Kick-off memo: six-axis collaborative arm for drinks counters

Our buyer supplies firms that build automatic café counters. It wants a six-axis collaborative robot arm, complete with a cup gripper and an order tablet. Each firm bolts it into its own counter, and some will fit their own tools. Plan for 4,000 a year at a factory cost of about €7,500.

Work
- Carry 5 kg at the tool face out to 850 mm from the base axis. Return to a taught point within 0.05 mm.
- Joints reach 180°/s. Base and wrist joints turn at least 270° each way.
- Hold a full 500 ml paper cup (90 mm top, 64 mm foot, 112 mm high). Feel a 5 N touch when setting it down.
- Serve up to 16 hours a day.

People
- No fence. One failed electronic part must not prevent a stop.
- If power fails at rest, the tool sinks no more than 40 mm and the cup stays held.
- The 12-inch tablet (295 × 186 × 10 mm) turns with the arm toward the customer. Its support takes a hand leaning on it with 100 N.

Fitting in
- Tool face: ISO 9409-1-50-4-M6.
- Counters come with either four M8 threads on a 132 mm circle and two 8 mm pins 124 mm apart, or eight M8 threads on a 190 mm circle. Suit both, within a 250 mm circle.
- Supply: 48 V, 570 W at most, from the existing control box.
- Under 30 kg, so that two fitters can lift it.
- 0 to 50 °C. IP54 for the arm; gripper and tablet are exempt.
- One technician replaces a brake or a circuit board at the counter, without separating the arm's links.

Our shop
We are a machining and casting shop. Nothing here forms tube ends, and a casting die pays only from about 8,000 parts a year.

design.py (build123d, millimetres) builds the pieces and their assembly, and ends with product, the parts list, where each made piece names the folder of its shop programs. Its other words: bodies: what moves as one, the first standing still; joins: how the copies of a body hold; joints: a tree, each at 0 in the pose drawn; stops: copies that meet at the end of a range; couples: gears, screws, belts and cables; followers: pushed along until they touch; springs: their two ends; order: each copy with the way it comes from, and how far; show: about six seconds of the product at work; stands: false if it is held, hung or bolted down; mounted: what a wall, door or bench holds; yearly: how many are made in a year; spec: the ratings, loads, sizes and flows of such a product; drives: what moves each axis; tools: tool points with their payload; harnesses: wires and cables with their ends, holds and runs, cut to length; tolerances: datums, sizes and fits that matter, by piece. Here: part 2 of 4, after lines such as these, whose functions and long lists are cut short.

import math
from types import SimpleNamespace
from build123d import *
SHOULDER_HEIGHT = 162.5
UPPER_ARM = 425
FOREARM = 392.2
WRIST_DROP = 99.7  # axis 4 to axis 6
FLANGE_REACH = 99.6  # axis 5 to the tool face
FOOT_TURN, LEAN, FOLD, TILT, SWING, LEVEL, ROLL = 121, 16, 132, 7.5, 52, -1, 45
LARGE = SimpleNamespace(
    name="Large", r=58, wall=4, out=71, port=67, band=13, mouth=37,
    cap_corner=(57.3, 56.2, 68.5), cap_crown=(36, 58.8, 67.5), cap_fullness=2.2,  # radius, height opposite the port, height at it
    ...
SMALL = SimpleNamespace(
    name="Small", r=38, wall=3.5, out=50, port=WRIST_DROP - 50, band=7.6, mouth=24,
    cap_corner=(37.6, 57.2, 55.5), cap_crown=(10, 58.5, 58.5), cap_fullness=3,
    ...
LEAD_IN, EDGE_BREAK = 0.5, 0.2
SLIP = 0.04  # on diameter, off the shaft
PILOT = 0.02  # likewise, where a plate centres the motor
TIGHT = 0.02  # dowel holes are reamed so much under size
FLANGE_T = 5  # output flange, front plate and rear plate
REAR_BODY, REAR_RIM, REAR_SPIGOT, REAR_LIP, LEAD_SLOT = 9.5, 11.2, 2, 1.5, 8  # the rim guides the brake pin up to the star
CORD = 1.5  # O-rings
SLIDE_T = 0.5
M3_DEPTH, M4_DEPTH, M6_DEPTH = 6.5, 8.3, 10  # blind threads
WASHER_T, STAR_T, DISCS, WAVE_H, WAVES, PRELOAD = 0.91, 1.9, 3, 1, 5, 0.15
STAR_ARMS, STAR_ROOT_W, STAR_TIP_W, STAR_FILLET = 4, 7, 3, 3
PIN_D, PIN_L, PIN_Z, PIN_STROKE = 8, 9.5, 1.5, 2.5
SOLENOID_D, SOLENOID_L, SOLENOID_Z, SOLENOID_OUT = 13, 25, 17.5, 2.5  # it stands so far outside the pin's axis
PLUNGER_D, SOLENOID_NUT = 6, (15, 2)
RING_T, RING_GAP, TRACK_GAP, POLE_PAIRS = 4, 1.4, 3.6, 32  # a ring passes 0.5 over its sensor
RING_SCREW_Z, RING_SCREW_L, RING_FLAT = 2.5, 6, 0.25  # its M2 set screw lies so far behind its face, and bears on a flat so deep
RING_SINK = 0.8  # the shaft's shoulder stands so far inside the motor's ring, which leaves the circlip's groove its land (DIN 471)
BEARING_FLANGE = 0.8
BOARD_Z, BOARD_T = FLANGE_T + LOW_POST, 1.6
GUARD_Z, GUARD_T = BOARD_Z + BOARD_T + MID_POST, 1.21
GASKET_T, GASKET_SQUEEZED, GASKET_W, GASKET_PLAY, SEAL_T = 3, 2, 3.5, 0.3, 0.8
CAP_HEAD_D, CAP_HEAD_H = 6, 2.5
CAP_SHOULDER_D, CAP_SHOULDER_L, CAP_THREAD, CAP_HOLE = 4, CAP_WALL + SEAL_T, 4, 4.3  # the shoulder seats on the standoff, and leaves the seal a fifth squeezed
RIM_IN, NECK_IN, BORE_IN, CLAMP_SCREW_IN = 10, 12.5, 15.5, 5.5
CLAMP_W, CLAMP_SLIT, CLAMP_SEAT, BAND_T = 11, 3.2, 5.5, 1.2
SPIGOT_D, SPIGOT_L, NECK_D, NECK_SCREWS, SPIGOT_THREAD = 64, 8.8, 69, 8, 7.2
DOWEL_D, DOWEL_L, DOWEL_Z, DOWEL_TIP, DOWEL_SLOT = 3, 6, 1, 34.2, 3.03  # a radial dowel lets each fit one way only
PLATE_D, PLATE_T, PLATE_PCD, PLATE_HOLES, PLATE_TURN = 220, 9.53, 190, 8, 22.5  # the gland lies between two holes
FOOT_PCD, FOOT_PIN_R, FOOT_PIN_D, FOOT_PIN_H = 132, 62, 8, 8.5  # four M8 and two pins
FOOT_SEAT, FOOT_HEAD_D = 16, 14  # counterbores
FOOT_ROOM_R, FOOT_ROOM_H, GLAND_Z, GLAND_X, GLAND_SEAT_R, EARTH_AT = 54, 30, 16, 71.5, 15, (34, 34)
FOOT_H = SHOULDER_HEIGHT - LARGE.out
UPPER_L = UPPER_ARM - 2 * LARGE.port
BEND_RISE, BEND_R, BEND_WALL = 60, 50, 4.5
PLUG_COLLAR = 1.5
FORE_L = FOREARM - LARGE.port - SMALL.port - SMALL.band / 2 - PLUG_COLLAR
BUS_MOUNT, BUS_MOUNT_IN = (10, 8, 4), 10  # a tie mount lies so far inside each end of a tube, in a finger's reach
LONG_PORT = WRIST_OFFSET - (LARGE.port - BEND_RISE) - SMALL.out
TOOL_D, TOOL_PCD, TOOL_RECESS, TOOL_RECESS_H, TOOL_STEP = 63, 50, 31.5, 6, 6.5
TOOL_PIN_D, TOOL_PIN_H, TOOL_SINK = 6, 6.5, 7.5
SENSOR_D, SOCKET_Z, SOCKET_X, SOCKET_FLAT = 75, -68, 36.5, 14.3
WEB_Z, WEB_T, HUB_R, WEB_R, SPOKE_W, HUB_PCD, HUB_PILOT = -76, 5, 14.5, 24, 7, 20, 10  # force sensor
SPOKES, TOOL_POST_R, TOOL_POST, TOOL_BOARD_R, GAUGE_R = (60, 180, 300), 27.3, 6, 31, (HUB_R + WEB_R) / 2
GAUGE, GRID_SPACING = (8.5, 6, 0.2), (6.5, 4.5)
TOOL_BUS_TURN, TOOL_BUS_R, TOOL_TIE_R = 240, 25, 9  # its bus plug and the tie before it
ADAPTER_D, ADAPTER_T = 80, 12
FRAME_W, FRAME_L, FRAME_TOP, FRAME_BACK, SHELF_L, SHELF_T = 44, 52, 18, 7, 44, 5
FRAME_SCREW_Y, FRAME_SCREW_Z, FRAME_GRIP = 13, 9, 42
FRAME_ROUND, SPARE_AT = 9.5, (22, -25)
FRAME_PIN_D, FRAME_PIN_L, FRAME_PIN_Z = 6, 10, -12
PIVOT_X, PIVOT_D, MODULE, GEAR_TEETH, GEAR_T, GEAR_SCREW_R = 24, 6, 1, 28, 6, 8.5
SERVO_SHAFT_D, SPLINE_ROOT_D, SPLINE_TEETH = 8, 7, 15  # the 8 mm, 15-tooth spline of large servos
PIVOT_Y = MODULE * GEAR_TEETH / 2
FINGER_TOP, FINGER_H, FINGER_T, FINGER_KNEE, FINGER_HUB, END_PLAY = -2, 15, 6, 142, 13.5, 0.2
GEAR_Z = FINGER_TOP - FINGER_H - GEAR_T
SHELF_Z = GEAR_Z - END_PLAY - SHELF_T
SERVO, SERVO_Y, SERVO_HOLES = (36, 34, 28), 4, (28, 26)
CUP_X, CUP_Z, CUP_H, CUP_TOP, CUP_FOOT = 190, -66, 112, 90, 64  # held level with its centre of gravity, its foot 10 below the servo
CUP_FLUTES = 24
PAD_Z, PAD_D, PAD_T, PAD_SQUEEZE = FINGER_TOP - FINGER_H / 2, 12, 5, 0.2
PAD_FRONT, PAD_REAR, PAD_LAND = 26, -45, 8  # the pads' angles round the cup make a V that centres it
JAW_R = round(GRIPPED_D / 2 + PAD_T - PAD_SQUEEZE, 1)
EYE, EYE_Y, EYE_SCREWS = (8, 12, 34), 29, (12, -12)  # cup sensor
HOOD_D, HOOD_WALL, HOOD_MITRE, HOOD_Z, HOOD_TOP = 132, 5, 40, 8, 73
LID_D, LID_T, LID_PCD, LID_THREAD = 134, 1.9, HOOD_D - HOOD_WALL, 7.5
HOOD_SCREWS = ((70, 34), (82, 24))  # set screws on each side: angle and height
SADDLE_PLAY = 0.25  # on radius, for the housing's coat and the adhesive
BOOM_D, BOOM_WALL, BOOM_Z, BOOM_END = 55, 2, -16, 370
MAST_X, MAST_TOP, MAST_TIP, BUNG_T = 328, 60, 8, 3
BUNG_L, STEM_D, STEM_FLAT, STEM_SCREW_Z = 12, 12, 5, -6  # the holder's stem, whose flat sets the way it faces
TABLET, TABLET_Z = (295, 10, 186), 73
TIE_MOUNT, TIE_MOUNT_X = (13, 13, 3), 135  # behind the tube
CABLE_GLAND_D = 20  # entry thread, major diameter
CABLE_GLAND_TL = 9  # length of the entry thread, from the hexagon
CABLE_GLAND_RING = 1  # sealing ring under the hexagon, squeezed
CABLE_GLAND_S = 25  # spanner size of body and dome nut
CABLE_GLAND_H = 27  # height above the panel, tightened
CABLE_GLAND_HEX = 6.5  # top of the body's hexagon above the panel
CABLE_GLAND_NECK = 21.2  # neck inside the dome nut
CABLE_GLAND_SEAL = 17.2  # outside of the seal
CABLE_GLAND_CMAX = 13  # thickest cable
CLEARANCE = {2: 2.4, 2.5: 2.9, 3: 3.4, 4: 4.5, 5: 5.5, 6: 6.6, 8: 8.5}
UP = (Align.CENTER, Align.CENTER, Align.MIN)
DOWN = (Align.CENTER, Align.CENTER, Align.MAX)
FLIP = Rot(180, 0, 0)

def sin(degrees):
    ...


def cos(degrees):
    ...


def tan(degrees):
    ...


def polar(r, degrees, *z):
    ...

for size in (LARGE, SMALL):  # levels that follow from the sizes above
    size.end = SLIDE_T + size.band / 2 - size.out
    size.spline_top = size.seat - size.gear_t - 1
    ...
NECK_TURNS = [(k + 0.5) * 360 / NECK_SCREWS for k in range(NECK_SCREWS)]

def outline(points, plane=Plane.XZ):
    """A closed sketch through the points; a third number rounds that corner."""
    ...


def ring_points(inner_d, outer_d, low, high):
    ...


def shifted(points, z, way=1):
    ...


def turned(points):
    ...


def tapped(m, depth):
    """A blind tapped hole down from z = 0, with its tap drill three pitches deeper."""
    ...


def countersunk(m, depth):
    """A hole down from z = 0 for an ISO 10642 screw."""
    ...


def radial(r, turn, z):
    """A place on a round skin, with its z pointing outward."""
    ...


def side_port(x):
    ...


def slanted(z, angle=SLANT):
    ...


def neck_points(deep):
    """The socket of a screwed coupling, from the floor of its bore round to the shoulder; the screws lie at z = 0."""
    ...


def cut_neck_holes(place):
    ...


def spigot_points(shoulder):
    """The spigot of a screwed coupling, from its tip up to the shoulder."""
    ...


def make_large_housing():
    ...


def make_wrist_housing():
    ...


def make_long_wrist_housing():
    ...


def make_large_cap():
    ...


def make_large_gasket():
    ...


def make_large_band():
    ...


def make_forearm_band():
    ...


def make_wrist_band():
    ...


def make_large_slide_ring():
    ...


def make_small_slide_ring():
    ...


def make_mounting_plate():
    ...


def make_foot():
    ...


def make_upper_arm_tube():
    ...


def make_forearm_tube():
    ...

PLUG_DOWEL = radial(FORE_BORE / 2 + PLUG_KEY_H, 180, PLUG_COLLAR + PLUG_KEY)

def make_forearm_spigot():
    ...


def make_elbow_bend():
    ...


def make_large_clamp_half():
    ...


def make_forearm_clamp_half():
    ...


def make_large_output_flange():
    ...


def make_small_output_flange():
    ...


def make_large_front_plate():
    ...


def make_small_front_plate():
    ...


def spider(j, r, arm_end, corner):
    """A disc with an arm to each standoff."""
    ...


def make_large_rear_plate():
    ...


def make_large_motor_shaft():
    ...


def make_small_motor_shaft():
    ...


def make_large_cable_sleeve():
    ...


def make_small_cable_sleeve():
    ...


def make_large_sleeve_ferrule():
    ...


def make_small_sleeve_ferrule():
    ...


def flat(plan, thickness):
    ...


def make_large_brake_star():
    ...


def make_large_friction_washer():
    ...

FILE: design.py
def guard_plan(j):
    """The slotted plate carries the sleeve's bearing, which is bonded where the sleeve centres it, and the bus is tied to its rim."""
    with BuildSketch() as sketch:
        add(spider(j, j.guard_r, j.post_r, 2))
        Circle(j.sleeve_bearing[1] / 2 + 0.25, mode=Mode.SUBTRACT)
        with Locations(*[polar(j.post_r, turn) for turn in j.posts]):
            Circle(1.6, mode=Mode.SUBTRACT)
        for row, r in enumerate(j.slots):
            for start in range(60 * row + 15, 60 * row + 360, 120):
                SlotArc(Edge.make_three_point_arc(polar(r, start), polar(r, start + 45), polar(r, start + 90)), 1.6, mode=Mode.SUBTRACT)
    return sketch.sketch


def make_large_slotted_plate():
    return flat(guard_plan(LARGE), GUARD_T)


def make_small_slotted_plate():
    return flat(guard_plan(SMALL), GUARD_T)


def board_plan(j):
    with BuildSketch() as sketch:
        Circle(j.board_r)
        with Locations(*[Rot(0, 0, turn) * Pos(j.wire_r + 7, 0) for turn in (j.bus_turn, j.lead_turn)]):
            RectangleRounded(20, LEAD_SLOT, 3, mode=Mode.SUBTRACT)  # ways for the bus and the motor's leads
        Circle(j.sleeve_d / 2 + 0.75, mode=Mode.SUBTRACT)
        with Locations(polar(j.solenoid_r, j.pin_turn)):
            Circle(SOLENOID_D / 2 + 0.25, mode=Mode.SUBTRACT)
        with Locations(*[polar(j.post_r, turn) for turn in j.posts]):
            Circle(1.6, mode=Mode.SUBTRACT)
    return sketch.sketch


def make_large_drive_board():
    return flat(board_plan(LARGE), BOARD_T)


def make_small_drive_board():
    return flat(board_plan(SMALL), BOARD_T)


# ---- Tool flange with its force sensor, in the coordinates of wrist 3
def sensor_body_outside():
    front = TOOL_STEP - FLANGE_REACH
    return [(SENSOR_D / 2 - 1.5, front), (SENSOR_D / 2, front + 1.5), (SENSOR_D / 2, -SMALL.out - SMALL.band / 2), *shifted(neck_points(0), -SMALL.out)[:2:-1]]


def sensor_body_inside():
    front, gap, web = TOOL_STEP - FLANGE_REACH, TOOL_D / 2 + 0.25, WEB_Z - WEB_T  # the flange floats in the gap, which its O-ring closes
    return [(gap + LEAD_IN, front), (gap, front + 1), (gap, web), (HUB_PILOT / 2 + LEAD_IN, web), (HUB_PILOT / 2, web + LEAD_IN), (HUB_PILOT / 2, WEB_Z), *shifted(neck_points(-WEB_Z - SMALL.out), -SMALL.out)[:3]]


def sensor_windows():
    """Three windows leave three spokes between hub and ring."""
    r, width = (HUB_R + WEB_R) / 2, WEB_R - HUB_R
    clear = math.degrees(math.asin((SPOKE_W + width) / 2 / r))
    with BuildSketch() as sketch:
        for turn in SPOKES:
            SlotArc(Edge.make_three_point_arc(polar(r, turn + clear), polar(r, turn + 60), polar(r, turn + 120 - clear)), width)
    return sketch.sketch


def make_force_sensor_body():
    with BuildPart() as part:
        revolve(outline(sensor_body_outside() + sensor_body_inside()[::-1]), Axis.Z)
        extrude(sensor_windows(), FLANGE_REACH, dir=(0, 0, -1), mode=Mode.SUBTRACT)
        with Locations((0, 0, WEB_Z)):
            with PolarLocations(HUB_PCD / 2, 6):
                Hole(CLEARANCE[4] / 2)
            with Locations(*[polar(TOOL_POST_R, turn) for turn in SPOKES]):
                Hole(1.5)
        cut_neck_holes(Pos(0, 0, -SMALL.out))
        with Locations(radial(SOCKET_X, 0, SOCKET_Z)):
            Box(SOCKET_FLAT, 30, 5, align=UP, mode=Mode.SUBTRACT)  # flat for the socket
            Cylinder(4, 6, align=DOWN, mode=Mode.SUBTRACT)  # M8 x 0.5
    return part.part


TOOL_SEAL_Z = TOOL_STEP - FLANGE_REACH + 4


def tool_flange_outside():
    r, face, web, pilot = TOOL_D / 2, -FLANGE_REACH, WEB_Z - WEB_T, (HUB_PILOT - SLIP) / 2
    groove = r + 0.25 - 0.8 * CORD
    return [(r - 1, face), (r, face + 1), (r, TOOL_SEAL_Z - 1), (groove, TOOL_SEAL_Z - 1), (groove, TOOL_SEAL_Z + 1), (r, TOOL_SEAL_Z + 1), (r, web - 1.5), (r - LEAD_IN, web - 1),
            (HUB_R, web - 1), (HUB_R, web), (pilot, web), (pilot, web + 2.5), (pilot - LEAD_IN, web + 3)]


def tool_flange_inside():
    r, face = TOOL_RECESS / 2, -FLANGE_REACH
    return [(r + LEAD_IN, face), (r, face + LEAD_IN), (r, face + TOOL_RECESS_H), (0, face + TOOL_RECESS_H)]


def make_tool_flange():
    with BuildPart() as part:
        revolve(outline([*tool_flange_outside(), (0, tool_flange_outside()[-1][1]), *tool_flange_inside()[::-1]]), Axis.Z)
        with Locations(Pos(0, 0, -FLANGE_REACH) * FLIP):
            with PolarLocations(TOOL_PCD / 2, 4, 45):
                add(tapped(6, M6_DEPTH), mode=Mode.SUBTRACT)
                Cone(0, TOOL_SINK / 2, TOOL_SINK / 2, align=DOWN, mode=Mode.SUBTRACT)
            with Locations((TOOL_PCD / 2, 0)):
                Hole((TOOL_PIN_D + 0.01) / 2, TOOL_PIN_H)  # 6 H7
        with Locations((0, 0, WEB_Z - WEB_T)), PolarLocations(HUB_PCD / 2, 6):
            add(tapped(4, M4_DEPTH), mode=Mode.SUBTRACT)
    return part.part


def tool_board_plan():
    with BuildSketch() as sketch:
        Circle(TOOL_BOARD_R)
        with Locations((TOOL_BOARD_R, 0)):
            RectangleRounded(16, 14, 2, mode=Mode.SUBTRACT)  # clears the socket
        with Locations(*[polar(r, turn) for turn in SPOKES for r in (TOOL_POST_R, GAUGE_R)]):
            Circle(1.6, mode=Mode.SUBTRACT)  # for the screws and the gauges' wires
        with Locations(Rot(0, 0, TOOL_BUS_TURN) * Pos(TOOL_TIE_R, 0)), GridLocations(0, 4.6, 1, 2):
            SlotOverall(4, 1.6, mode=Mode.SUBTRACT)  # for the tie
    return sketch.sketch


def make_tool_board():
    return flat(tool_board_plan(), BOARD_T)


# ---- Gripper
def adapter_outside():
    r, pilot = ADAPTER_D / 2, (TOOL_RECESS - SLIP) / 2
    return [(r - 1, 0), (r, 1), (r, ADAPTER_T - 1), (r - 1, ADAPTER_T), (pilot, ADAPTER_T), (pilot, ADAPTER_T + 3), (pilot - LEAD_IN, ADAPTER_T + 3.5)]


ADAPTER_THREADS = {5: [(FRAME_SCREW_Z, y) for y in (-FRAME_SCREW_Y, FRAME_SCREW_Y)], 3: [*((z, EYE_Y) for z in EYE_SCREWS), SPARE_AT]}
FRAME_PINS = [(FRAME_PIN_Z, y) for y in (-FRAME_SCREW_Y, FRAME_SCREW_Y)]


def make_gripper_adapter():
    with BuildPart() as part:
        revolve(outline([(0, 0), *adapter_outside(), (0, adapter_outside()[-1][1])]), Axis.Z)
        with Locations(FLIP), PolarLocations(TOOL_PCD / 2, 4):
            add(countersunk(6, ADAPTER_T), mode=Mode.SUBTRACT)
        with Locations(polar(TOOL_PCD / 2, ROLL, ADAPTER_T)):
            Hole((TOOL_PIN_D - TIGHT) / 2, TOOL_PIN_H)
        with Locations(*FRAME_PINS):
            Cylinder((FRAME_PIN_D - TIGHT) / 2, TOOL_PIN_H, align=UP, mode=Mode.SUBTRACT)
        for m, places in ADAPTER_THREADS.items():
            with Locations(*places):
                Hole(m / 2)
    return part.part


def frame_points():
    roof, shelf = FINGER_TOP + END_PLAY, SHELF_Z + SHELF_T
    return [(0, SHELF_Z), (SHELF_L, SHELF_Z), (SHELF_L, shelf), (FRAME_BACK, shelf), (FRAME_BACK, roof), (FRAME_L, roof), (FRAME_L, FRAME_TOP), (0, FRAME_TOP)]


SERVO_SCREWS = [(PIVOT_X + a * SERVO_HOLES[0] / 2, SERVO_Y + b * SERVO_HOLES[1] / 2) for a in (-1, 1) for b in (-1, 1)]
PIVOT_TOP = FINGER_TOP + 6


def make_gripper_frame():
    height = FRAME_TOP - FINGER_TOP - END_PLAY
    with BuildPart() as part:
        extrude(outline(frame_points()), FRAME_W / 2, both=True)
        with BuildSketch(Plane.YZ.offset(FRAME_BACK)), Locations((0, FRAME_TOP - height / 2)):  # the upper block's round sides
            Rectangle(FRAME_W + 2, height + 2)
            RectangleRounded(FRAME_W, height, FRAME_ROUND, mode=Mode.SUBTRACT)
        extrude(amount=FRAME_L, mode=Mode.SUBTRACT)
        with BuildSketch(Plane.YZ), Locations(*[(y, z) for z, y in FRAME_PINS]):
            Circle(FRAME_PIN_D / 2 + 0.015)
        extrude(amount=FRAME_BACK, mode=Mode.SUBTRACT)
        with Locations(*[Pos(FRAME_L, y, FRAME_SCREW_Z) * Rot(0, 90, 0) for y in (-FRAME_SCREW_Y, FRAME_SCREW_Y)]):
            CounterBoreHole(CLEARANCE[5] / 2, 4.75, FRAME_L - FRAME_GRIP)
        with Locations(*[(PIVOT_X, y, PIVOT_TOP + 0.5) for y in (-PIVOT_Y, PIVOT_Y)]):
            Cylinder((PIVOT_D - TIGHT) / 2, FRAME_L, align=DOWN, mode=Mode.SUBTRACT)
        with Locations((PIVOT_X, PIVOT_Y, SHELF_Z)):
            Cylinder(SERVO_SHAFT_D / 2 + 0.015, SHELF_T, align=UP, mode=Mode.SUBTRACT)  # carries the servo's shaft
        with Locations(*[(x, y, SHELF_Z) for x, y in SERVO_SCREWS]):
            Cylinder(1.5, SHELF_T, align=UP, mode=Mode.SUBTRACT)
    return part.part


def on_jaw(turn, along=0, out=0):
    """A point on the jaw's facet that faces the cup's axis from this angle; 0 is abreast of the cup."""
    r = JAW_R + out
    return CUP_X - PIVOT_X + r * sin(turn) + along * cos(turn), r * cos(turn) - along * sin(turn) - PIVOT_Y


def pad_seat(turn):
    return Pos(on_jaw(turn)) * Rot(0, 0, -turn) * Rot(90, 0, 0)


def finger_plan():
    rear, front = tan(PAD_REAR / 2), tan(PAD_FRONT / 2)
    jaw = [(*on_jaw(PAD_REAR, -PAD_LAND), 2.5), (*on_jaw(0, JAW_R * rear), 12), (*on_jaw(0, JAW_R * front), 12), (*on_jaw(PAD_FRONT, PAD_LAND), 1.5),
           (*on_jaw(PAD_FRONT, PAD_LAND, FINGER_T), 2.5), (*on_jaw(0, (JAW_R + FINGER_T) * front, FINGER_T), 18)]
    with BuildSketch() as sketch:
        add(outline([(-FINGER_HUB, -FINGER_HUB, 13), (10, -FINGER_HUB, 13), (20, 4, 12), (100, 18, 40), *jaw, (FINGER_KNEE, jaw[-1][1], 40), (-FINGER_HUB, 11.7, 13)], Plane.XY))
    return sketch.sketch


def make_gripper_finger():
    with BuildPart() as part:
        extrude(finger_plan(), FINGER_H / 2, both=True)
        Hole(PIVOT_D / 2 + 0.015)
        with PolarLocations(GEAR_SCREW_R, 2):
            Hole(1.5)
        with Locations(pad_seat(PAD_FRONT)):
            Hole(CLEARANCE[4] / 2, FINGER_T)
    return part.part


GEAR_PHASE = 90 / GEAR_TEETH  # a quarter pitch, so that two like gears mesh
BACKLASH = 0.08


def spline_points(play=0):
    pitch, root, tip = 360 / SPLINE_TEETH, (SPLINE_ROOT_D + play) / 2, (SERVO_SHAFT_D + play) / 2
    return [polar(r, (k + share) * pitch) for k in range(SPLINE_TEETH) for r, share in ((root, -0.4), (tip, -0.1), (tip, 0.1), (root, 0.4))]


def make_gripper_gear():
    base = PIVOT_Y * cos(20)

    def half_tooth(r):
        pressure = math.acos(min(base / r, 1))
        return math.degrees((math.pi * MODULE / 2 - BACKLASH) / (2 * PIVOT_Y) + tan(20) - math.radians(20) - math.tan(pressure) + pressure)

    root, flank = PIVOT_Y - 1.25 * MODULE, (base, PIVOT_Y, PIVOT_Y + MODULE)
    with BuildPart() as part:
        with BuildSketch():
            with BuildLine():
                for turn in (k * 360 / GEAR_TEETH for k in range(GEAR_TEETH)):
                    rise, fall = ([polar(r, turn + side * half_tooth(r)) for r in flank] for side in (-1, 1))
                    following = turn + 360 / GEAR_TEETH - half_tooth(base)
                    ThreePointArc(*rise)
                    Line(rise[-1], fall[-1])
                    ThreePointArc(*fall)
                    Polyline(fall[0], polar(root, turn + half_tooth(base)), polar(root, following), polar(base, following))
            make_face()
        extrude(amount=GEAR_T)
        Hole(PIVOT_D / 2 + 0.015)
        with Locations(FLIP), PolarLocations(GEAR_SCREW_R, 2, GEAR_PHASE):
            add(countersunk(3, GEAR_T), mode=Mode.SUBTRACT)
    return part.part


def make_gripper_drive_gear():
    """It is the servo's horn as well. The peak torque gives 25 MPa on the spline's flanks."""
    with BuildPart() as part:
        add(make_gripper_gear())
        extrude(outline(spline_points(), Plane.XY), GEAR_T, dir=(0, 0, 1), mode=Mode.SUBTRACT)
    return part.part


# ---- Tablet arm
HOOD_THREADS = [radial(HOOD_D / 2, side * turn, z) for turn, z in HOOD_SCREWS for side in (-1, 1)]


def hood_inside():
    """Room for the cap, and below it a saddle of 56 cm2 that is bonded to the base housing; the set screws only draw it in."""
    room, saddle = HOOD_D / 2 - HOOD_WALL, LARGE.r + SADDLE_PLAY
    return [(room, HOOD_TOP), (room, HOOD_Z), (saddle, HOOD_Z), (saddle, HOOD_Z - HOOD_D / 2 * tan(HOOD_MITRE) - 1)]


def make_tablet_hood():
    with BuildPart() as part:
        revolve(outline([*hood_inside(), (HOOD_D / 2, hood_inside()[-1][1]), (HOOD_D / 2, HOOD_TOP)]), Axis.Z)
        split(bisect_by=slanted(HOOD_Z, HOOD_MITRE), keep=Keep.TOP)
        with Locations(*HOOD_THREADS):
            Cylinder(2.5, HOOD_WALL + 1, align=DOWN, mode=Mode.SUBTRACT)  # M5
        with Locations((0, 0, HOOD_TOP)), PolarLocations(LID_PCD / 2, 4, 45):
            add(tapped(2.5, LID_THREAD), mode=Mode.SUBTRACT)
    return part.part


def lid_plan():
    with BuildSketch() as sketch:
        Circle(LID_D / 2)
        with PolarLocations(LID_PCD / 2, 4, 45):
            Circle(CLEARANCE[2.5] / 2, mode=Mode.SUBTRACT)
    return sketch.sketch


def make_hood_lid():
    return flat(lid_plan(), LID_T)


def make_tablet_tube():
    with BuildPart() as part:
        with BuildSketch(Plane.YZ):
            Circle(BOOM_D / 2)
            Circle(BOOM_D / 2 - BOOM_WALL, mode=Mode.SUBTRACT)
        extrude(amount=BOOM_END)
        Cylinder(HOOD_D / 2, HOOD_D, mode=Mode.SUBTRACT)
    return part.part


POST_HOLE = Pos(MAST_TOP - BOOM_Z + STEM_SCREW_Z, 0, -BOOM_D / 2) * FLIP
BUNG_THREAD = radial(BOOM_D / 2 - BOOM_WALL, 0, STEM_SCREW_Z)


def make_tablet_post():
    with BuildPart() as part:
        with BuildSketch(Plane.YZ.offset(MAST_TIP)):
            Circle(BOOM_D / 2)
            Circle(BOOM_D / 2 - BOOM_WALL, mode=Mode.SUBTRACT)
        extrude(amount=MAST_TOP - BOOM_Z - MAST_TIP)
        Cylinder(BOOM_D / 2, 2 * BOOM_D, mode=Mode.SUBTRACT)
        with Locations(POST_HOLE):
            Hole(CLEARANCE[5] / 2, 2 * BOOM_WALL)
    return part.part


def bung_outside():
    r, spigot = BOOM_D / 2, BOOM_D / 2 - BOOM_WALL - 0.2
    return [(spigot - LEAD_IN, -BUNG_L), (spigot, LEAD_IN - BUNG_L), (spigot, 0), (r, 0), (r, BUNG_T, 2.5), (r - 3, BUNG_T)]


def make_tube_bung():
    with BuildPart() as part:
        revolve(outline([(0, -BUNG_L), *bung_outside(), (0, BUNG_T)]), Axis.Z)
        Hole(STEM_D / 2)
        with Locations(BUNG_THREAD):
            Hole(2.5, BOOM_D / 2 - BOOM_WALL)  # M5
    return part.part


# ---- Bought units of the joints, in the housing's coordinates
def flexspline(j):
    r, wall, low = j.flex_d / 2, 0.5, j.face + 1
    return turned([(r - wall, low), (r, low), (r, j.seat - 1), (j.race_d / 2, j.seat - 1), (j.race_d / 2, j.seat - j.brim_t), ((j.gear_d - SLIP) / 2, j.seat - j.brim_t),
                   ((j.gear_d - SLIP) / 2, j.seat), (j.race_d / 2 - 1, j.seat), (j.race_d / 2 - 2, j.seat - wall), (r - wall, j.seat - wall)])


def raceway(j, r):
    middle = j.seat - (j.brim_t + j.gear_t) / 2
    return [(r, middle - j.gear_m), (r + 0.6 * j.gear_m, middle), (r, middle + j.gear_m)]


def gear_outer_ring(j):
    r, outer, low, high = j.race_d / 2 + 0.05, (j.gear_d - SLIP) / 2, j.seat - j.gear_t, j.seat - j.brim_t
    with BuildPart() as part:
        revolve(outline([(outer, high), (outer, low), (r, low), *raceway(j, r), (r, high)]), Axis.Z)
        with PolarLocations(j.gear_pcd / 2, j.gear_n):
            Hole(CLEARANCE[j.gear_m] / 2)
    return part.part


def gear_flexspline(j):
    with BuildPart() as part:
        add(flexspline(j))
        with PolarLocations(j.gear_pcd / 2, j.gear_n):
            Hole(CLEARANCE[j.gear_m] / 2)
    return part.part


def gear_inner_ring(j):
    r, bore, high = j.race_d / 2 - 0.05, j.flex_d / 2 + 1, j.seat - j.brim_t - 0.5
    with BuildPart() as part:
        revolve(outline([(bore, high), (bore, j.spline_top), (r, j.spline_top), *raceway(j, r), (r, high)]), Axis.Z)
        with Locations((0, 0, j.spline_top)), PolarLocations(j.spline_pcd / 2, j.spline_n):
            Cylinder(j.gear_m / 2, 7, align=UP, mode=Mode.SUBTRACT)
    return part.part


def circular_spline(j):
    with BuildPart() as part:
        revolve(outline(ring_points(j.flex_d + 0.4, j.spline_d - SLIP, j.face, j.spline_top)), Axis.Z)
        with PolarLocations(j.spline_pcd / 2, j.spline_n):
            Cylinder(CLEARANCE[j.gear_m] / 2, j.out, align=DOWN, mode=Mode.SUBTRACT)
    return part.part


def wave_generator(j):
    r, low, top, pilot = j.flex_d / 2 - 0.7, j.face + 1, j.spline_top, j.front_bearing[0] / 2 + 0.02
    recess, race = j.cam_pcd / 2 + j.cam_m + 0.3, 0.08 * j.flex_d
    with BuildPart() as part:
        revolve(outline([(j.shaft_bore / 2, top), (pilot, top), (pilot, top + 2.5), (pilot + 2.5, top + 2.5), (pilot + 2.5, top), (r, top), (r, low), (r - 1, low), (r - 1, low + 1.5),
                         (r - race, low + 1.5), (r - race, low), (recess, low), (recess, top - j.cam_web), (j.shaft_bore / 2, top - j.cam_web)]), Axis.Z)
        with PolarLocations(j.cam_pcd / 2, 4):
            Cylinder(CLEARANCE[j.cam_m] / 2, j.out, align=DOWN, mode=Mode.SUBTRACT)
    return part.part


def stator(j):
    with BuildPart() as part:
        revolve(outline(ring_points(j.gap_d, j.stator_d - 0.06, j.stator_z, j.stator_top)), Axis.Z)
        with Locations((0, 0, j.stator_z)), PolarLocations(j.gap_d / 2, 18):
            Box(2.4, 1.2, j.stack, align=UP, mode=Mode.SUBTRACT)  # slot mouths
    return part.part


def windings(j):
    inner, outer = j.gap_d / 2 + 1.3, j.stator_d / 2 - 2
    with BuildPart() as part:
        for z, way in ((j.stator_z, -1), (j.stator_top, 1)):
            revolve(outline(shifted([(inner, 0), (outer, 0), (outer, j.coil - 1.2), (outer - 1.2, j.coil), (inner + 1.2, j.coil), (inner, j.coil - 1.2)], z, way)), Axis.Z)
            with Locations((0, 0, z + way * j.coil)), PolarLocations(j.lead_r, 18, j.lead_turn + 10):
                Box(10, 0.8, j.coil, mode=Mode.SUBTRACT)  # between the coils
    return part.part


def rotor(j):
    r = j.gap_d / 2 - 0.6
    with BuildPart() as part:
        revolve(outline(ring_points(j.rotor_bore, 2 * r, j.stator_z - 2, j.stator_top + 2)), Axis.Z)
        with PolarLocations(r, 20):
            Box(4, 0.5, 4 * j.stack, mode=Mode.SUBTRACT)  # between the magnets
    return part.part


def ball_track(r, width):
    return [(r, 0), (r, width / 2 - 1), (r + 0.4, width / 2 - 1), (r + 0.4, width / 2 + 1), (r, width / 2 + 1), (r, width)]


def bearing_inner(bore, outside, width):
    return turned([(bore / 2, width), (bore / 2, 0), *ball_track(bore / 2 + 0.16 * (outside - bore), width)])


def bearing_outer(bore, outside, width):
    return turned([(outside / 2, width), (outside / 2, 0), *ball_track(bore / 2 + 0.16 * (outside - bore) + 0.1, width)])


def flanged_outer(bore, outside, width):
    with BuildPart() as part:
        add(bearing_outer(bore, outside, width))
        revolve(outline(ring_points(outside - 1, outside + 2 * BEARING_FLANGE, width - BEARING_FLANGE, width)), Axis.Z)
    return part.part


def shaft_seal(bore, outside, width):
    lip, r = bore / 2, outside / 2
    return turned([(r, 0), (r, width), (lip + 0.4, width), (lip, 1), (lip + 0.4, 0.4), (lip + 1.2, 0.4), (lip + 1.2, width - 1.2), (r - 1, width - 1.2), (r - 1, 0)])


def o_ring(bore):
    with BuildPart() as part:
        Torus((bore + CORD) / 2, CORD / 2)
    return part.part


def brake_spring(j):
    """Three lie in series, drawn a little higher than their room. The whole stack may be 0.3 out, and they are still 0.3 or more from flat.
    On bronze washers with MoS2 paste, friction 0.12, a large joint then slips between 193 and 218 N m and a small one between 30 and 43."""
    inner, outer, half = j.tail_d / 2 + 0.15, min(j.washer_d, 30) / 2, j.spring_h / 2 + PRELOAD / DISCS
    return turned([(outer, -half), (outer, j.spring_t - half), (inner, half), (inner, half - j.spring_t)])


def encoder_ring(j, bore):
    """Its magnetic face lies on z = 0."""
    with BuildPart() as part:
        revolve(outline(ring_points(bore, j.ring_d, 0, RING_T)), Axis.Z)
        with Locations(radial(0, 0, RING_SCREW_Z)):
            Cylinder(1, j.ring_d, align=UP, mode=Mode.SUBTRACT)
    return part.part


def motor_encoder_ring(j):
    with BuildPart() as part:
        add(encoder_ring(j, j.ring_seat))
        with Locations((0, 0, RING_T)):
            Hole(j.tail_d / 2 + 0.25, RING_SINK)
    return part.part


def wave_washer(j):
    """Drawn a little higher than its room. It presses harder than the wave generator's thrust, so the shaft stays on its front bearing."""
    wave, outside = (WAVE_H + 2 * PRELOAD - j.wave_t) / 2, j.rear_bearing[1]
    edges = [Edge.make_spline([polar(d / 2, a, wave + wave * cos(WAVES * a) - PRELOAD) for a in range(0, 360, 9)], periodic=True) for d in (outside - 4.6, outside - 0.4)]
    with BuildPart() as part:
        extrude(Face.make_surface_from_curves(*edges), j.wave_t, dir=(0, 0, 1))
    return part.part


def sleeve_bush(j):
    """It centres the sleeve while that is bonded in, and keeps the gear's grease from the board."""
    return turned(ring_points(j.sleeve_d, j.shaft_bore, j.board_z - RING_GAP - j.bush_l, j.board_z - RING_GAP))


def circlip(groove_d, thickness, width):
    r = groove_d / 2
    with BuildPart() as part:
        with BuildSketch():
            with Locations((0, 0.2 * width)):
                Circle(r + 0.8 * width)
            with Locations((0, -r - 1.5)):
                RectangleRounded(9, 4.4, 1)
            Circle(r, mode=Mode.SUBTRACT)
            Rectangle(2.4, 2 * r, align=(Align.CENTER, Align.MAX), mode=Mode.SUBTRACT)
            with Locations((-2.9, -r - 1.7), (2.9, -r - 1.7)):
                Circle(0.85, mode=Mode.SUBTRACT)
        extrude(amount=thickness)
    return part.part


def solenoid_body():
    r, bore, top = SOLENOID_D / 2, PLUNGER_D / 2 + 0.05, SOLENOID_Z + SOLENOID_L
    return turned([(1.05, SOLENOID_Z), (r, SOLENOID_Z), (r, BOARD_Z - 1), (r + 1.3, BOARD_Z - 1), (r + 1.3, BOARD_Z), (r, BOARD_Z), (r, top), (bore, top), (bore, BOARD_Z), (1.05, BOARD_Z)])


def solenoid_plunger():
    """Drawn pulled in, with the brake off. Its tip only pushes on the pin, whose spring brings both back; the button on top lets a finger release the brake.
    Spring, friction and weight ask 0.8 N at the full gap, where the coil gives 2.3 N cold and 1.5 N at 85 C; pulled in they ask 1.8 N of 4 N."""
    r, pin, collar, button = PLUNGER_D / 2, PIN_Z + PIN_L, SOLENOID_Z - PIN_STROKE, SOLENOID_Z + SOLENOID_L + 0.5
    return turned([(0, pin), (0.7, pin), (1, pin + 0.3), (1, collar - 0.6), (1.5, collar - 0.6), (1.5, collar), (1, collar), (1, BOARD_Z), (r, BOARD_Z), (r, button), (3.5, button),
                   (3.5, button + 0.8), (0, button + 0.8)])


def hex_nut(m, flats, height):
    with BuildPart() as part:
        with BuildSketch():
            RegularPolygon(flats / 2, 6, major_radius=False, rotation=30)
            Circle(m / 2, mode=Mode.SUBTRACT)
        extrude(amount=height)
    return part.part


def standoff(length, stud):
    with BuildPart() as part:
        with BuildSketch():
            RegularPolygon(2.5, 6, major_radius=False, rotation=30)
        extrude(amount=length)
        Cylinder(1.5, stud, align=DOWN)
        with Locations((0, 0, length)):
            Hole(1.5, min(length - 1, 7))
    return part.part


def screw(standard, m, length):
    r = m / 2
    if standard == "ISO4762":
        head, key, top = {2: 3.8, 2.5: 4.5, 3: 5.5, 4: 7, 5: 8.5, 8: 13}[m] / 2, {2: 1.5, 2.5: 2, 3: 2.5, 4: 3, 5: 4, 8: 6}[m], m
        shape = [(r, 0), (head, 0), (head, 0.9 * m), (head - 0.1 * m, m)]
    elif standard == "ISO7380":
        head, key, top = 0.95 * m, {3: 2, 4: 2.5}[m], 0.55 * m
        shape = [(r, 0), (head, 0), (head, 0.15 * top), (0.8 * head, 0.65 * top), (0.48 * head, top)]
    else:
        head, key, top = 1.12 * m, {3: 2, 6: 4}[m], 0
        shape = [(r, r - head), (head, 0)]
    with BuildPart() as part:
        revolve(outline([(0, -length), (0.8 * r, -length), (r, 0.2 * r - length), *shape, (0, top)]), Axis.Z)
        with BuildSketch(Plane.XY.offset(top)):
            RegularPolygon(key / 2, 6, major_radius=False)
        extrude(amount=-0.45 * m, mode=Mode.SUBTRACT)
    return part.part


def make_cap_screw():
    head, shoulder, tip = CAP_HEAD_D / 2, CAP_SHOULDER_D / 2, -CAP_SHOULDER_L - CAP_THREAD
    with BuildPart() as part:
        revolve(outline([(0, tip), (1.2, tip), (1.5, tip + 0.3), (1.5, -CAP_SHOULDER_L), (shoulder, -CAP_SHOULDER_L), (shoulder, 0), (head, 0), (head, CAP_HEAD_H, 0.6), (0, CAP_HEAD_H)]), Axis.Z)
        with BuildSketch(Plane.XY.offset(CAP_HEAD_H)):
            RegularPolygon(1, 6, major_radius=False)
        extrude(amount=-1.5, mode=Mode.SUBTRACT)
    return part.part


def dowel(d, length):
    return turned([(0, 0), (0.4 * d, 0), (d / 2, 0.1 * d), (d / 2, length - 0.1 * d), (0.4 * d, length), (0, length)])


# ---- Other bought units
def cable_gland_helper(s, z, h):
    with BuildPart() as hexagon:
        with Locations((0, 0, z)):
            Cylinder(0.578 * s, h, align=(Align.CENTER, Align.CENTER, Align.MIN))
        chamfer(hexagon.faces().sort_by(Axis.Z)[-1].edges(), 0.05 * s)
        with BuildSketch(Plane.XY.offset(z)):
            RegularPolygon(s / 2, 6, major_radius=False)
        extrude(amount=h, mode=Mode.INTERSECT)
    return hexagon.part


def make_cable_gland_body():
    r, top, end = CABLE_GLAND_D / 2, 0.66 * CABLE_GLAND_H, CABLE_GLAND_RING - CABLE_GLAND_TL
    with BuildPart() as body:
        add(cable_gland_helper(CABLE_GLAND_S, CABLE_GLAND_RING, CABLE_GLAND_HEX - CABLE_GLAND_RING))
        with BuildSketch(Plane.XZ):  # entry thread below, neck for the dome nut above
            Polygon((0, end), (r - 0.7, end), (r, end + 0.7), (r, CABLE_GLAND_RING + 0.5), (CABLE_GLAND_NECK / 2, CABLE_GLAND_RING + 0.5), (CABLE_GLAND_NECK / 2, top), (0, top), align=None)
        revolve(axis=Axis.Z)
        with BuildSketch(Plane.XZ):  # cable bore, and the pocket of the seal
            Polygon((0, -CABLE_GLAND_TL - 1), (CABLE_GLAND_CMAX / 2 + 0.4, -CABLE_GLAND_TL - 1), (CABLE_GLAND_CMAX / 2 + 0.4, CABLE_GLAND_HEX), (CABLE_GLAND_SEAL / 2, CABLE_GLAND_HEX), (CABLE_GLAND_SEAL / 2, top + 1), (0, top + 1), align=None)
        revolve(axis=Axis.Z, mode=Mode.SUBTRACT)
    return body.part


def make_cable_gland_seal():
    with BuildPart() as seal:
        with BuildSketch(Plane.XZ):
            Polygon((CABLE_GLAND_CMAX / 2, CABLE_GLAND_HEX), (CABLE_GLAND_SEAL / 2 - 0.05, CABLE_GLAND_HEX), (CABLE_GLAND_SEAL / 2 - 0.05, 0.7 * CABLE_GLAND_H), (CABLE_GLAND_CMAX / 2 + 0.6, 0.93 * CABLE_GLAND_H), (CABLE_GLAND_CMAX / 2, 0.93 * CABLE_GLAND_H), align=None)
        revolve(axis=Axis.Z)
        with BuildSketch():  # the sealing ring under the hexagon
            Circle(CABLE_GLAND_S / 2)
            Circle(CABLE_GLAND_D / 2 + 0.1, mode=Mode.SUBTRACT)
        extrude(amount=CABLE_GLAND_RING)
    return seal.part


def make_cable_gland_dome_nut():
    low, mouth = CABLE_GLAND_HEX + 1, CABLE_GLAND_CMAX / 2 + 0.7
    with BuildPart() as nut:
        add(cable_gland_helper(CABLE_GLAND_S, low, 0.64 * CABLE_GLAND_H - low))
        with BuildSketch(Plane.XZ):  # the rounded dome
            with BuildLine():
                Polyline((0, low), (0.48 * CABLE_GLAND_S, low), (0.48 * CABLE_GLAND_S, 0.7 * CABLE_GLAND_H))
                RadiusArc((0.48 * CABLE_GLAND_S, 0.7 * CABLE_GLAND_H), (mouth + 0.5, CABLE_GLAND_H), -0.42 * CABLE_GLAND_S)
                Polyline((mouth + 0.5, CABLE_GLAND_H), (0, CABLE_GLAND_H), (0, low))
            make_face()
        revolve(axis=Axis.Z)
        with BuildSketch(Plane.XZ):  # thread, then the cone that squeezes the seal
            Polygon((0, low - 1), (CABLE_GLAND_NECK / 2 + 0.05, low - 1), (CABLE_GLAND_NECK / 2 + 0.05, 0.67 * CABLE_GLAND_H), (CABLE_GLAND_SEAL / 2, 0.7 * CABLE_GLAND_H + 0.1), (mouth, 0.93 * CABLE_GLAND_H), (mouth, CABLE_GLAND_H + 1), (0, CABLE_GLAND_H + 1), align=None)
        revolve(axis=Axis.Z, mode=Mode.SUBTRACT)
    return nut.part


def make_tool_socket():
    return turned([(0, -7), (4, -7), (4, 0), (5, 0), (5, 1.5), (4, 1.5), (4, 7), (3, 7), (3, 2), (0, 2)])


PLUG_Z, PLUG_ARM = 13, 26


def make_tool_plug():
    with BuildPart() as part:
        revolve(outline([(4, 2), (5, 2), (5, 8), (4.6, 8), (4.6, PLUG_Z + 5, 2), (0, PLUG_Z + 5), (0, 7), (4, 7)]), Axis.Z)
        with Locations(Pos(0, 0, PLUG_Z) * Rot(-90, 0, 0)):
            add(turned([(0, 0), (4.2, 0), (4.2, 16), (2.8, PLUG_ARM), (0, PLUG_ARM)]))
    return part.part


def make_strain_gauge():
    """A half bridge along each edge of a spoke, with a grid at each root. Their sum reads the spoke's bending along the tool, their difference
    its bending round it; the three spokes so give all three forces and three moments."""
    with BuildPart() as part:
        Box(*GAUGE, align=UP)
        with Locations((0, 0, GAUGE[2])), GridLocations(*GRID_SPACING, 2, 2):
            Box(1.5, 0.8, 0.1, align=UP)
    return part.part

def make_servo_case():
    with BuildPart() as part:
        with Locations((PIVOT_X, SERVO_Y, SHELF_Z)):
            Box(*SERVO, align=DOWN)
        chamfer(part.edges().filter_by(Axis.Z), 1)
        with Locations(*[Pos(x, y, SHELF_Z - SERVO[2]) * FLIP for x, y in SERVO_SCREWS]):
            CounterBoreHole(CLEARANCE[3] / 2, 3, SERVO[2] - 20.5)
        with Locations((PIVOT_X, PIVOT_Y, SHELF_Z)):
            Hole(SERVO_SHAFT_D / 2 + 0.05, 8)
        with Locations(Pos(PIVOT_X - 6, SERVO_Y + SERVO[1] / 2, SHELF_Z - SERVO[2] / 2) * Rot(-90, 0, 0)):
            Cylinder(1.8, 0.8, align=UP)  # lamp
        with Locations(Pos(PIVOT_X + 14, SERVO_Y - SERVO[1] / 2, SHELF_Z - 12) * Rot(90, 0, 0)):
            Cone(2.5, 1.5, 5, align=UP)  # lug
        with Locations(*[Pos(PIVOT_X + SERVO[0] / 2, SERVO_Y + y, SHELF_Z - 21) * Rot(0, 90, 0) for y in (-9, 9)],
                       Pos(PIVOT_X + 8, SERVO_Y + SERVO[1] / 2, SHELF_Z - 21) * Rot(-90, 0, 0)):
            Hole(2, 1)
            Cylinder(1.6, 1, align=DOWN)  # the case's screws
    return part.part


def make_servo_output():
    with BuildPart() as part:
        with Locations((0, 0, SHELF_Z + SHELF_T)):
            Cylinder(SERVO_SHAFT_D / 2, SHELF_T + 7.8, align=DOWN)
        extrude(outline(spline_points(-PILOT), Plane.XY.offset(SHELF_Z + SHELF_T)), GEAR_T - END_PLAY, dir=(0, 0, 1))
    return part.part


def set_screw(m, length):
    with BuildPart() as part:
        revolve(outline([(0, -length), (0.35 * m, -length), (m / 2, 0.15 * m - length), (m / 2, 0), (0, 0)]), Axis.Z)
        with BuildSketch():
            RegularPolygon(m / 4, 6, major_radius=False)
        extrude(amount=-2.5, mode=Mode.SUBTRACT)
    return part.part


def pad_points():
    return [(PAD_D / 2, 0), (PAD_D / 2, PAD_T - 1), (3, PAD_T), (0, PAD_T)]


def make_finger_pad():
    return turned([(2, 0), *pad_points(), (0, PAD_T - 0.5), (2, PAD_T - 0.5)])


def make_rear_finger_pad():
    return turned([(0, 0), *pad_points()])


def make_cup_sensor():
    with BuildPart() as part:
        with Locations((EYE[0] / 2, EYE_Y, 0)):
            Box(*EYE)
        chamfer(part.edges().filter_by(Axis.X), 1.5)
        with Locations(*[Pos(EYE[0], EYE_Y, z) * Rot(0, 90, 0) for z in EYE_SCREWS]):
            CounterBoreHole(CLEARANCE[3] / 2, 3.1, 2)
        with Locations(Pos(EYE[0], EYE_Y, 2) * Rot(0, 90, 0)):
            Hole(3, 0.5)  # lens
    return part.part


def make_paper_cup():
    top, foot = CUP_TOP / 2, CUP_FOOT / 2
    slope = math.degrees(math.atan((top - 0.3 - foot) / (CUP_H - 3)))
    with BuildPart() as part:
        add(turned([(0, 5), (foot - 0.3, 5), (foot - 0.8, 0), (foot, 0), (top - 0.3, CUP_H - 3), (top + 2.5, CUP_H - 3, 1.3), (top + 2.5, CUP_H, 1.3), (top - 0.5, CUP_H), (foot + 0.1, 5.5), (0, 5.5)]))
        with PolarLocations(foot, CUP_FLUTES), Locations(Rot(0, slope, 0) * Pos(0, 0, -1)):
            Box(0.5, 12, CUP_H - 2, align=UP, mode=Mode.SUBTRACT)  # flat flutes
    return part.part


SCREEN = (262, 0.6, 148)


def make_tablet():
    with BuildPart() as part:
        Box(*TABLET, align=UP)
        fillet(part.edges().filter_by(Axis.Y), 12)
        with Locations((0, (SCREEN[1] - TABLET[1]) / 2, TABLET[2] / 2)):
            Box(*SCREEN, mode=Mode.SUBTRACT)
        with Locations(Pos(0, -TABLET[1] / 2, TABLET[2] - 11) * Rot(90, 0, 0)):
            Hole(2, 0.5)  # camera
    return part.part


def make_tablet_screen():
    with BuildPart() as part, Locations((0, (SCREEN[1] - TABLET[1]) / 2, TABLET[2] / 2)):
        Box(*SCREEN)
    return part.part


HOLDER_FOOT = MAST_TOP + BUNG_T - TABLET_Z


def make_tie_mount():
    length, width, height = TIE_MOUNT
    with BuildPart() as part:
        Box(length, width, 2 * height)
        with Locations((0, 0, -BOOM_D / 2)):
            Cylinder(BOOM_D / 2, length, rotation=(0, 90, 0), mode=Mode.SUBTRACT)  # its foam back takes the tube's curve
        with Locations((0, 0, height / 2)):
            Box(3, width, 1.2, mode=Mode.SUBTRACT)
    return part.part


def make_bus_tie_mount():
    length, width, height = BUS_MOUNT
    bore = spigot_points(0)[0][0]
    with BuildPart() as part:
        Box(length, width, height, align=UP)
        with Locations((0, 0, bore)):
            Cylinder(bore, length, rotation=(0, 90, 0), mode=Mode.INTERSECT)  # its bed of epoxy takes the bore's curve
        with Locations((0, 0, height / 2)):
            Box(3, width, 1.2, mode=Mode.SUBTRACT)
    return part.part


def make_tablet_holder():
    t, h = TABLET[1] / 2, TABLET[2]
    jaws = [(-t - 2, -4), (t + 7, -4), (t + 7, h + 8), (-t - 2, h + 8), (-t - 2, h - 4), (-t, h - 4), (-t, h), (t, h), (t, 0), (-t, 0), (-t, 4), (-t - 2, 4)]
    with BuildPart() as part:
        extrude(outline(jaws, Plane.YZ), 20, both=True)
        fillet(part.edges().filter_by(Axis.Y).group_by(Axis.Z)[-1], 4)
        with Locations((0, 0, HOLDER_FOOT)):
            Cylinder(15, -HOLDER_FOOT - 3, align=UP)
            Cylinder(STEM_D / 2 - SLIP, BUNG_T + BUNG_L, align=DOWN)
        with Locations((-STEM_FLAT - 1, 0, HOLDER_FOOT - BUNG_T + STEM_SCREW_Z)):
            Box(2, STEM_D, 7, mode=Mode.SUBTRACT)
    return part.part


# ---- Places
def next_wrist(output, distance):
    """The housing whose side port sits on this output."""
    return output * Pos(0, 0, -distance) * side_port(0)


FOOT = Pos(0, 0, PLATE_T) * Rot(0, 0, FOOT_TURN)
GLAND = FOOT * radial(GLAND_X, 0, GLAND_Z)
BASE = Pos(0, 0, PLATE_T + SHOULDER_HEIGHT) * Rot(0, 0, 180)
SHOULDER_OUT = BASE * side_port(LARGE.port + LARGE.out)
SHOULDER = SHOULDER_OUT * Rot(0, 0, -LEAN)
ELBOW = SHOULDER * Pos(UPPER_ARM, 0, 0) * Rot(0, 0, 180)
ELBOW_OUT = ELBOW * Rot(0, 0, 180 - FOLD)
BEND = ELBOW_OUT * Pos(0, 0, -LARGE.out - BEND_RISE)
FORE = BEND * side_port(LARGE.port)
WRIST_1 = BEND * Pos(FOREARM, 0, 0) * Rot(0, 180, 0)
WRIST_1_OUT = WRIST_1 * Rot(0, 0, 180 - LEAN - FOLD - TILT)
WRIST_2 = next_wrist(WRIST_1_OUT, SMALL.out + LONG_PORT)
WRIST_2_OUT = WRIST_2 * Rot(0, 0, SWING)
WRIST_3 = next_wrist(WRIST_2_OUT, WRIST_DROP)
TOOL = WRIST_3 * Rot(0, 0, LEVEL + ROLL)
ADAPTER = WRIST_3 * Rot(0, 0, LEVEL) * Pos(0, 0, -FLANGE_REACH - ADAPTER_T)
GRIPPER = ADAPTER * Rot(0, 90, 0)
FINGERS = [GRIPPER * Pos(PIVOT_X, PIVOT_Y, PAD_Z), GRIPPER * Pos(PIVOT_X, -PIVOT_Y, PAD_Z) * FLIP]
PADS, REAR_PADS = ([finger * pad_seat(turn) for finger in FINGERS] for turn in (PAD_FRONT, PAD_REAR))
GEARS = [GRIPPER * Pos(PIVOT_X, y, GEAR_Z) for y in (PIVOT_Y, -PIVOT_Y)]
HOOD = BASE * Pos(SADDLE_PLAY, 0, 0)
HOOD_SEATS = [HOOD * radial(HOOD_D / 2 - SADDLE_PLAY * cos(turn), side * turn, z) for turn, z in HOOD_SCREWS for side in (-1, 1)]
TIE_SEAT = HOOD * Pos(-TIE_MOUNT_X, -BOOM_D / 2, BOOM_Z) * Rot(90, 0, 0)
SCREEN_AT = HOOD * Pos(-MAST_X, 0, TABLET_Z) * Rot(0, 0, 180)

MODULES = [SimpleNamespace(n=n, name=name, j=j, at=at, out=out, back=at * Pos(0, 0, j.rear), pin=at * Pos(polar(j.pin_r, j.pin_turn, j.rear)),
                           brake=at * Rot(0, 0, j.pin_turn) * Pos(j.solenoid_r, 0, j.rear))
           for n, (name, j, at, out) in enumerate([
               ("base", LARGE, BASE, FOOT * Pos(0, 0, SHOULDER_HEIGHT)), ("shoulder", LARGE, SHOULDER, SHOULDER_OUT), ("elbow", LARGE, ELBOW, ELBOW_OUT),
               ("wrist 1", SMALL, WRIST_1, WRIST_1_OUT), ("wrist 2", SMALL, WRIST_2, WRIST_2_OUT), ("wrist 3", SMALL, WRIST_3, TOOL)])]
CLAMPED = [FOOT * Pos(0, 0, FOOT_H), BASE * side_port(LARGE.port), SHOULDER * side_port(LARGE.port), ELBOW * side_port(LARGE.port), BEND * Pos(0, 0, BEND_RISE)]
CAP_SEATS = [m.at * Pos(polar(m.j.post_r, turn, seat)) for m in MODULES for turn, seat in m.j.cap_seats.items()]
SCREWED = [WRIST_1 * side_port(SMALL.port), WRIST_2 * side_port(LONG_PORT), WRIST_3 * side_port(SMALL.port), TOOL * Pos(0, 0, -SMALL.out)]
BUS_MOUNTS = [place * radial(r, 0, z) * FLIP for place, r, z in (
    (CLAMPED[2], LARGE.r - BORE_IN, BUS_MOUNT_IN), (CLAMPED[2], LARGE.r - BORE_IN, UPPER_L - BUS_MOUNT_IN),
    (FORE, BEND_R - BORE_IN, BUS_MOUNT_IN), (FORE, spigot_points(0)[0][0], FORE_L + PLUG_COLLAR + 3))]


def each(places, piece):
    return [place * piece for place in places]


def housed(j, piece, *places):
    return each([m.at * place for m in MODULES if m.j is j for place in places or [Pos()]], piece)


def driven(j, piece, *places):
    return each([m.out * place for m in MODULES if m.j is j for place in places or [Pos()]], piece)


def circle(pcd, count, z, start=0, way=FLIP):
    return [Pos(polar(pcd / 2, start + k * 360 / count, z)) * way for k in range(count)]


def posts(height, modules=MODULES, length=None):
    """The standoffs' places at a height above the rear plate's seat; with a length, only where the top standoff is so long."""
    return [m.back * Rot(0, 0, turn) * Pos(m.j.post_r, 0, height) for m in modules for turn, top in m.j.posts.items() if length in (None, top)]


def up(z):
    return Pos(0, 0, z)


def discs(j):
    """The brake springs' places, each the other way up than the last."""
    middle, pitch = j.clip_z - DISCS * j.spring_h / 2, j.spring_h + 2 * PRELOAD / DISCS
    return [up(middle + (k - DISCS // 2) * pitch) * Rot(180 * k, 0, 0) for k in range(DISCS)]


def clocked(j, z=0):
    """Motor shaft and sleeve stand with their flats toward the low side of the rear opening, from where a key reaches the set screws."""
    return Rot(0, 0, j.ring_turn) * up(z)


def motor_ring(j):
    return clocked(j, j.motor_ring_z + RING_T) * FLIP


def ring_screws(j):
    return [ring * radial(bore / 2 - RING_FLAT + RING_SCREW_L, 0, RING_SCREW_Z) for ring, bore in ((motor_ring(j), j.ring_seat), (clocked(j, j.ring_z), j.ring_bore))]


if __name__ == "__main__":
    assembly = Compound(children=[
        Rot(0, 0, FOOT_TURN) * make_mounting_plate(),  # Mounting plate-1
        *each([FOOT * Pos(0, y, -9) for y in (FOOT_PIN_R, -FOOT_PIN_R)], dowel(8, 16)),  # Foot pin
        FOOT * make_foot(),  # Foot-1
        *each([FOOT * place for place in circle(FOOT_PCD, 4, FOOT_SEAT, 45, Pos())], screw("ISO4762", 8, 25)),  # Foot bolt
        GLAND * make_cable_gland_body(),  # Cable gland body-1
        GLAND * make_cable_gland_seal(),  # Cable gland seal-1
        GLAND * make_cable_gland_dome_nut(),  # Cable gland dome nut-1
        FOOT * Pos(*EARTH_AT, FOOT_ROOM_H - 0.8) * FLIP * screw("ISO7380", 4, 8),  # Earth screw-1
        FOOT * Pos(*EARTH_AT, FOOT_ROOM_H - 0.8) * turned(ring_points(4.3, 8, 0, 0.8)),  # Earth washer-1
        *housed(LARGE, make_large_housing()),  # Large housing
        *each([WRIST_1, WRIST_3], make_wrist_housing()),  # Wrist housing
        WRIST_2 * make_long_wrist_housing(),  # Long wrist housing-1
        CLAMPED[2] * make_upper_arm_tube(),  # Upper arm tube-1
        BEND * make_elbow_bend(),  # Elbow bend-1
        FORE * make_forearm_tube(),  # Forearm tube-1
        SCREWED[0] * up(SMALL.band / 2) * make_forearm_spigot(),  # Forearm spigot-1
        SCREWED[0] * up(SMALL.band / 2) * PLUG_DOWEL * up(-DOWEL_L) * dowel(DOWEL_D, DOWEL_L),  # Forearm dowel-1
        *each([place * radial(DOWEL_TIP - DOWEL_L, 0, DOWEL_Z) for place in SCREWED], dowel(DOWEL_D, DOWEL_L)),  # Wrist dowel
        *each([place * Rot(0, 0, turn) for place in CLAMPED for turn in (0, 180)], make_large_clamp_half()),  # Large clamp half
        *each([FORE * Rot(0, 0, turn) for turn in (0, 180)], make_forearm_clamp_half()),  # Forearm clamp half
        *each([place * Rot(0, 0, turn) * Pos(r - CLAMP_SCREW_IN, CLAMP_SEAT, 0) * Rot(-90, 0, 0)
               for place, r in [*((place, LARGE.r) for place in CLAMPED), (FORE, BEND_R)] for turn in (0, 180)], screw("ISO4762", 4, 14)),  # Clamp screw
        *each([place * radial(NECK_D / 2, turn, 0) for place in SCREWED for turn in NECK_TURNS], screw("ISO7380", 3, 8)),  # Wrist screw with thread lock
        *each(BUS_MOUNTS, make_bus_tie_mount()),  # Bus tie mount
        *each(CLAMPED, make_large_band()),  # Large band
        FORE * make_forearm_band(),  # Forearm band-1
        *each(SCREWED, make_wrist_band()),  # Wrist band
        *driven(LARGE, make_large_slide_ring(), up(LARGE.end - SLIDE_T)),  # Large slide ring
        *driven(LARGE, make_large_output_flange()),  # Large output flange
        *housed(LARGE, make_large_cable_sleeve(), clocked(LARGE)),  # Large cable sleeve
        *driven(LARGE, make_large_sleeve_ferrule(), up(LARGE.sleeve_foot) * FLIP, up(LARGE.sleeve_top)),  # Large sleeve ferrule
        *driven(LARGE, screw("ISO4762", LARGE.gear_m, 20), *circle(LARGE.spline_pcd, LARGE.spline_n, LARGE.face - FLANGE_T)),  # Large output screw
        *driven(LARGE, circular_spline(LARGE)),  # Large circular spline
        *driven(LARGE, gear_inner_ring(LARGE)),  # Large crossed roller inner ring
        *housed(LARGE, gear_outer_ring(LARGE)),  # Large crossed roller outer ring
        *housed(LARGE, gear_flexspline(LARGE)),  # Large flexspline
        *housed(LARGE, screw("ISO4762", LARGE.gear_m, 30), *circle(LARGE.gear_pcd, LARGE.gear_n, LARGE.seat - LARGE.gear_t)),  # Large gear screw
        *housed(LARGE, wave_generator(LARGE), clocked(LARGE)),  # Large wave generator
        *housed(LARGE, screw("ISO4762", LARGE.cam_m, 2 * LARGE.cam_web), *circle(LARGE.cam_pcd, 4, LARGE.spline_top - LARGE.cam_web, LARGE.ring_turn)),  # Large wave generator screw
        *housed(LARGE, make_large_front_plate()),  # Large front plate
        *housed(LARGE, o_ring(LARGE.front_d - 2.5), up(LARGE.seat + 2.4)),  # Large O-ring
        *housed(LARGE, shaft_seal(*LARGE.seal), up(LARGE.seal_z)),  # Large shaft seal
        *housed(LARGE, bearing_inner(*LARGE.front_bearing), up(LARGE.front_top - LARGE.front_bearing[2])),  # Large front bearing inner ring
        *housed(LARGE, bearing_outer(*LARGE.front_bearing), up(LARGE.front_top - LARGE.front_bearing[2])),  # Large front bearing outer ring
        *housed(LARGE, make_large_motor_shaft(), clocked(LARGE)),  # Large motor shaft
        *housed(LARGE, sleeve_bush(LARGE)),  # Large sleeve bush
        *housed(LARGE, rotor(LARGE)),  # Large rotor
        *housed(LARGE, stator(LARGE)),  # Large stator
        *housed(LARGE, windings(LARGE)),  # Large windings
        *housed(LARGE, bearing_inner(*LARGE.rear_bearing), up(LARGE.bearing_z)),  # Large rear bearing inner ring
        *housed(LARGE, bearing_outer(*LARGE.rear_bearing), up(LARGE.bearing_z)),  # Large rear bearing outer ring
        *housed(LARGE, wave_washer(LARGE), up(LARGE.bearing_z + LARGE.rear_bearing[2])),  # Large bearing wave washer
        *housed(LARGE, make_large_rear_plate()),  # Large rear plate
        *housed(LARGE, make_large_friction_washer(), clocked(LARGE, LARGE.star_z - WASHER_T), clocked(LARGE, LARGE.star_z + STAR_T)),  # Large friction washer
        *housed(LARGE, make_large_brake_star(), up(LARGE.star_z) * Rot(0, 0, LARGE.pin_turn + 180 / STAR_ARMS)),  # Large brake star
        *housed(LARGE, brake_spring(LARGE), *discs(LARGE)),  # Large brake spring
        *housed(LARGE, circlip(*LARGE.clip), up(LARGE.clip_z)),  # Large circlip
        *housed(LARGE, motor_encoder_ring(LARGE), motor_ring(LARGE)),  # Large motor encoder ring
        *housed(LARGE, make_large_drive_board(), up(LARGE.board_z)),  # Large drive board
        *housed(LARGE, encoder_ring(LARGE, LARGE.ring_bore), clocked(LARGE, LARGE.ring_z)),  # Large output encoder ring
        *housed(LARGE, make_large_slotted_plate(), up(LARGE.rear + GUARD_Z)),  # Large slotted plate
        *driven(LARGE, bearing_inner(*LARGE.sleeve_bearing), up(LARGE.sleeve_bearing_z)),  # Large sleeve bearing inner ring
        *housed(LARGE, flanged_outer(*LARGE.sleeve_bearing), up(LARGE.sleeve_bearing_z)),  # Large sleeve bearing outer ring
        *housed(LARGE, make_large_gasket(), Location(slanted(LARGE.mouth)) * up(GASKET_SQUEEZED - GASKET_T)),  # Large gasket
        *housed(LARGE, make_large_cap()),  # Large cap
        *driven(SMALL, make_small_slide_ring(), up(SMALL.end - SLIDE_T)),  # Small slide ring
        *driven(SMALL, make_small_output_flange()),  # Small output flange
        *housed(SMALL, make_small_cable_sleeve(), clocked(SMALL)),  # Small cable sleeve
        *driven(SMALL, make_small_sleeve_ferrule(), up(SMALL.sleeve_foot) * FLIP, up(SMALL.sleeve_top)),  # Small sleeve ferrule
        *driven(SMALL, screw("ISO4762", SMALL.gear_m, 16), *circle(SMALL.spline_pcd, SMALL.spline_n, SMALL.face - FLANGE_T)),  # Small output screw
        *driven(SMALL, circular_spline(SMALL)),  # Small circular spline
        *driven(SMALL, gear_inner_ring(SMALL)),  # Small crossed roller inner ring
        *housed(SMALL, gear_outer_ring(SMALL)),  # Small crossed roller outer ring
        *housed(SMALL, gear_flexspline(SMALL)),  # Small flexspline
        *housed(SMALL, screw("ISO4762", SMALL.gear_m, 20), *circle(SMALL.gear_pcd, SMALL.gear_n, SMALL.seat - SMALL.gear_t)),  # Small gear screw
        *housed(SMALL, wave_generator(SMALL), clocked(SMALL)),  # Small wave generator
        *housed(SMALL, screw("ISO4762", SMALL.cam_m, 2 * SMALL.cam_web), *circle(SMALL.cam_pcd, 4, SMALL.spline_top - SMALL.cam_web, SMALL.ring_turn)),  # Small wave generator screw
        *housed(SMALL, make_small_front_plate()),  # Small front plate
        *housed(SMALL, o_ring(SMALL.front_d - 2.5), up(SMALL.seat + 2.4)),  # Small O-ring
        *housed(SMALL, shaft_seal(*SMALL.seal), up(SMALL.seal_z)),  # Small shaft seal
        *housed(SMALL, bearing_inner(*SMALL.front_bearing), up(SMALL.front_top - SMALL.front_bearing[2])),  # Small front bearing inner ring
        *housed(SMALL, bearing_outer(*SMALL.front_bearing), up(SMALL.front_top - SMALL.front_bearing[2])),  # Small front bearing outer ring
        *housed(SMALL, make_small_motor_shaft(), clocked(SMALL)),  # Small motor shaft
        *housed(SMALL, sleeve_bush(SMALL)),  # Small sleeve bush
        *housed(SMALL, rotor(SMALL)),  # Small rotor
        *housed(SMALL, stator(SMALL)),  # Small stator
        *housed(SMALL, windings(SMALL)),  # Small windings
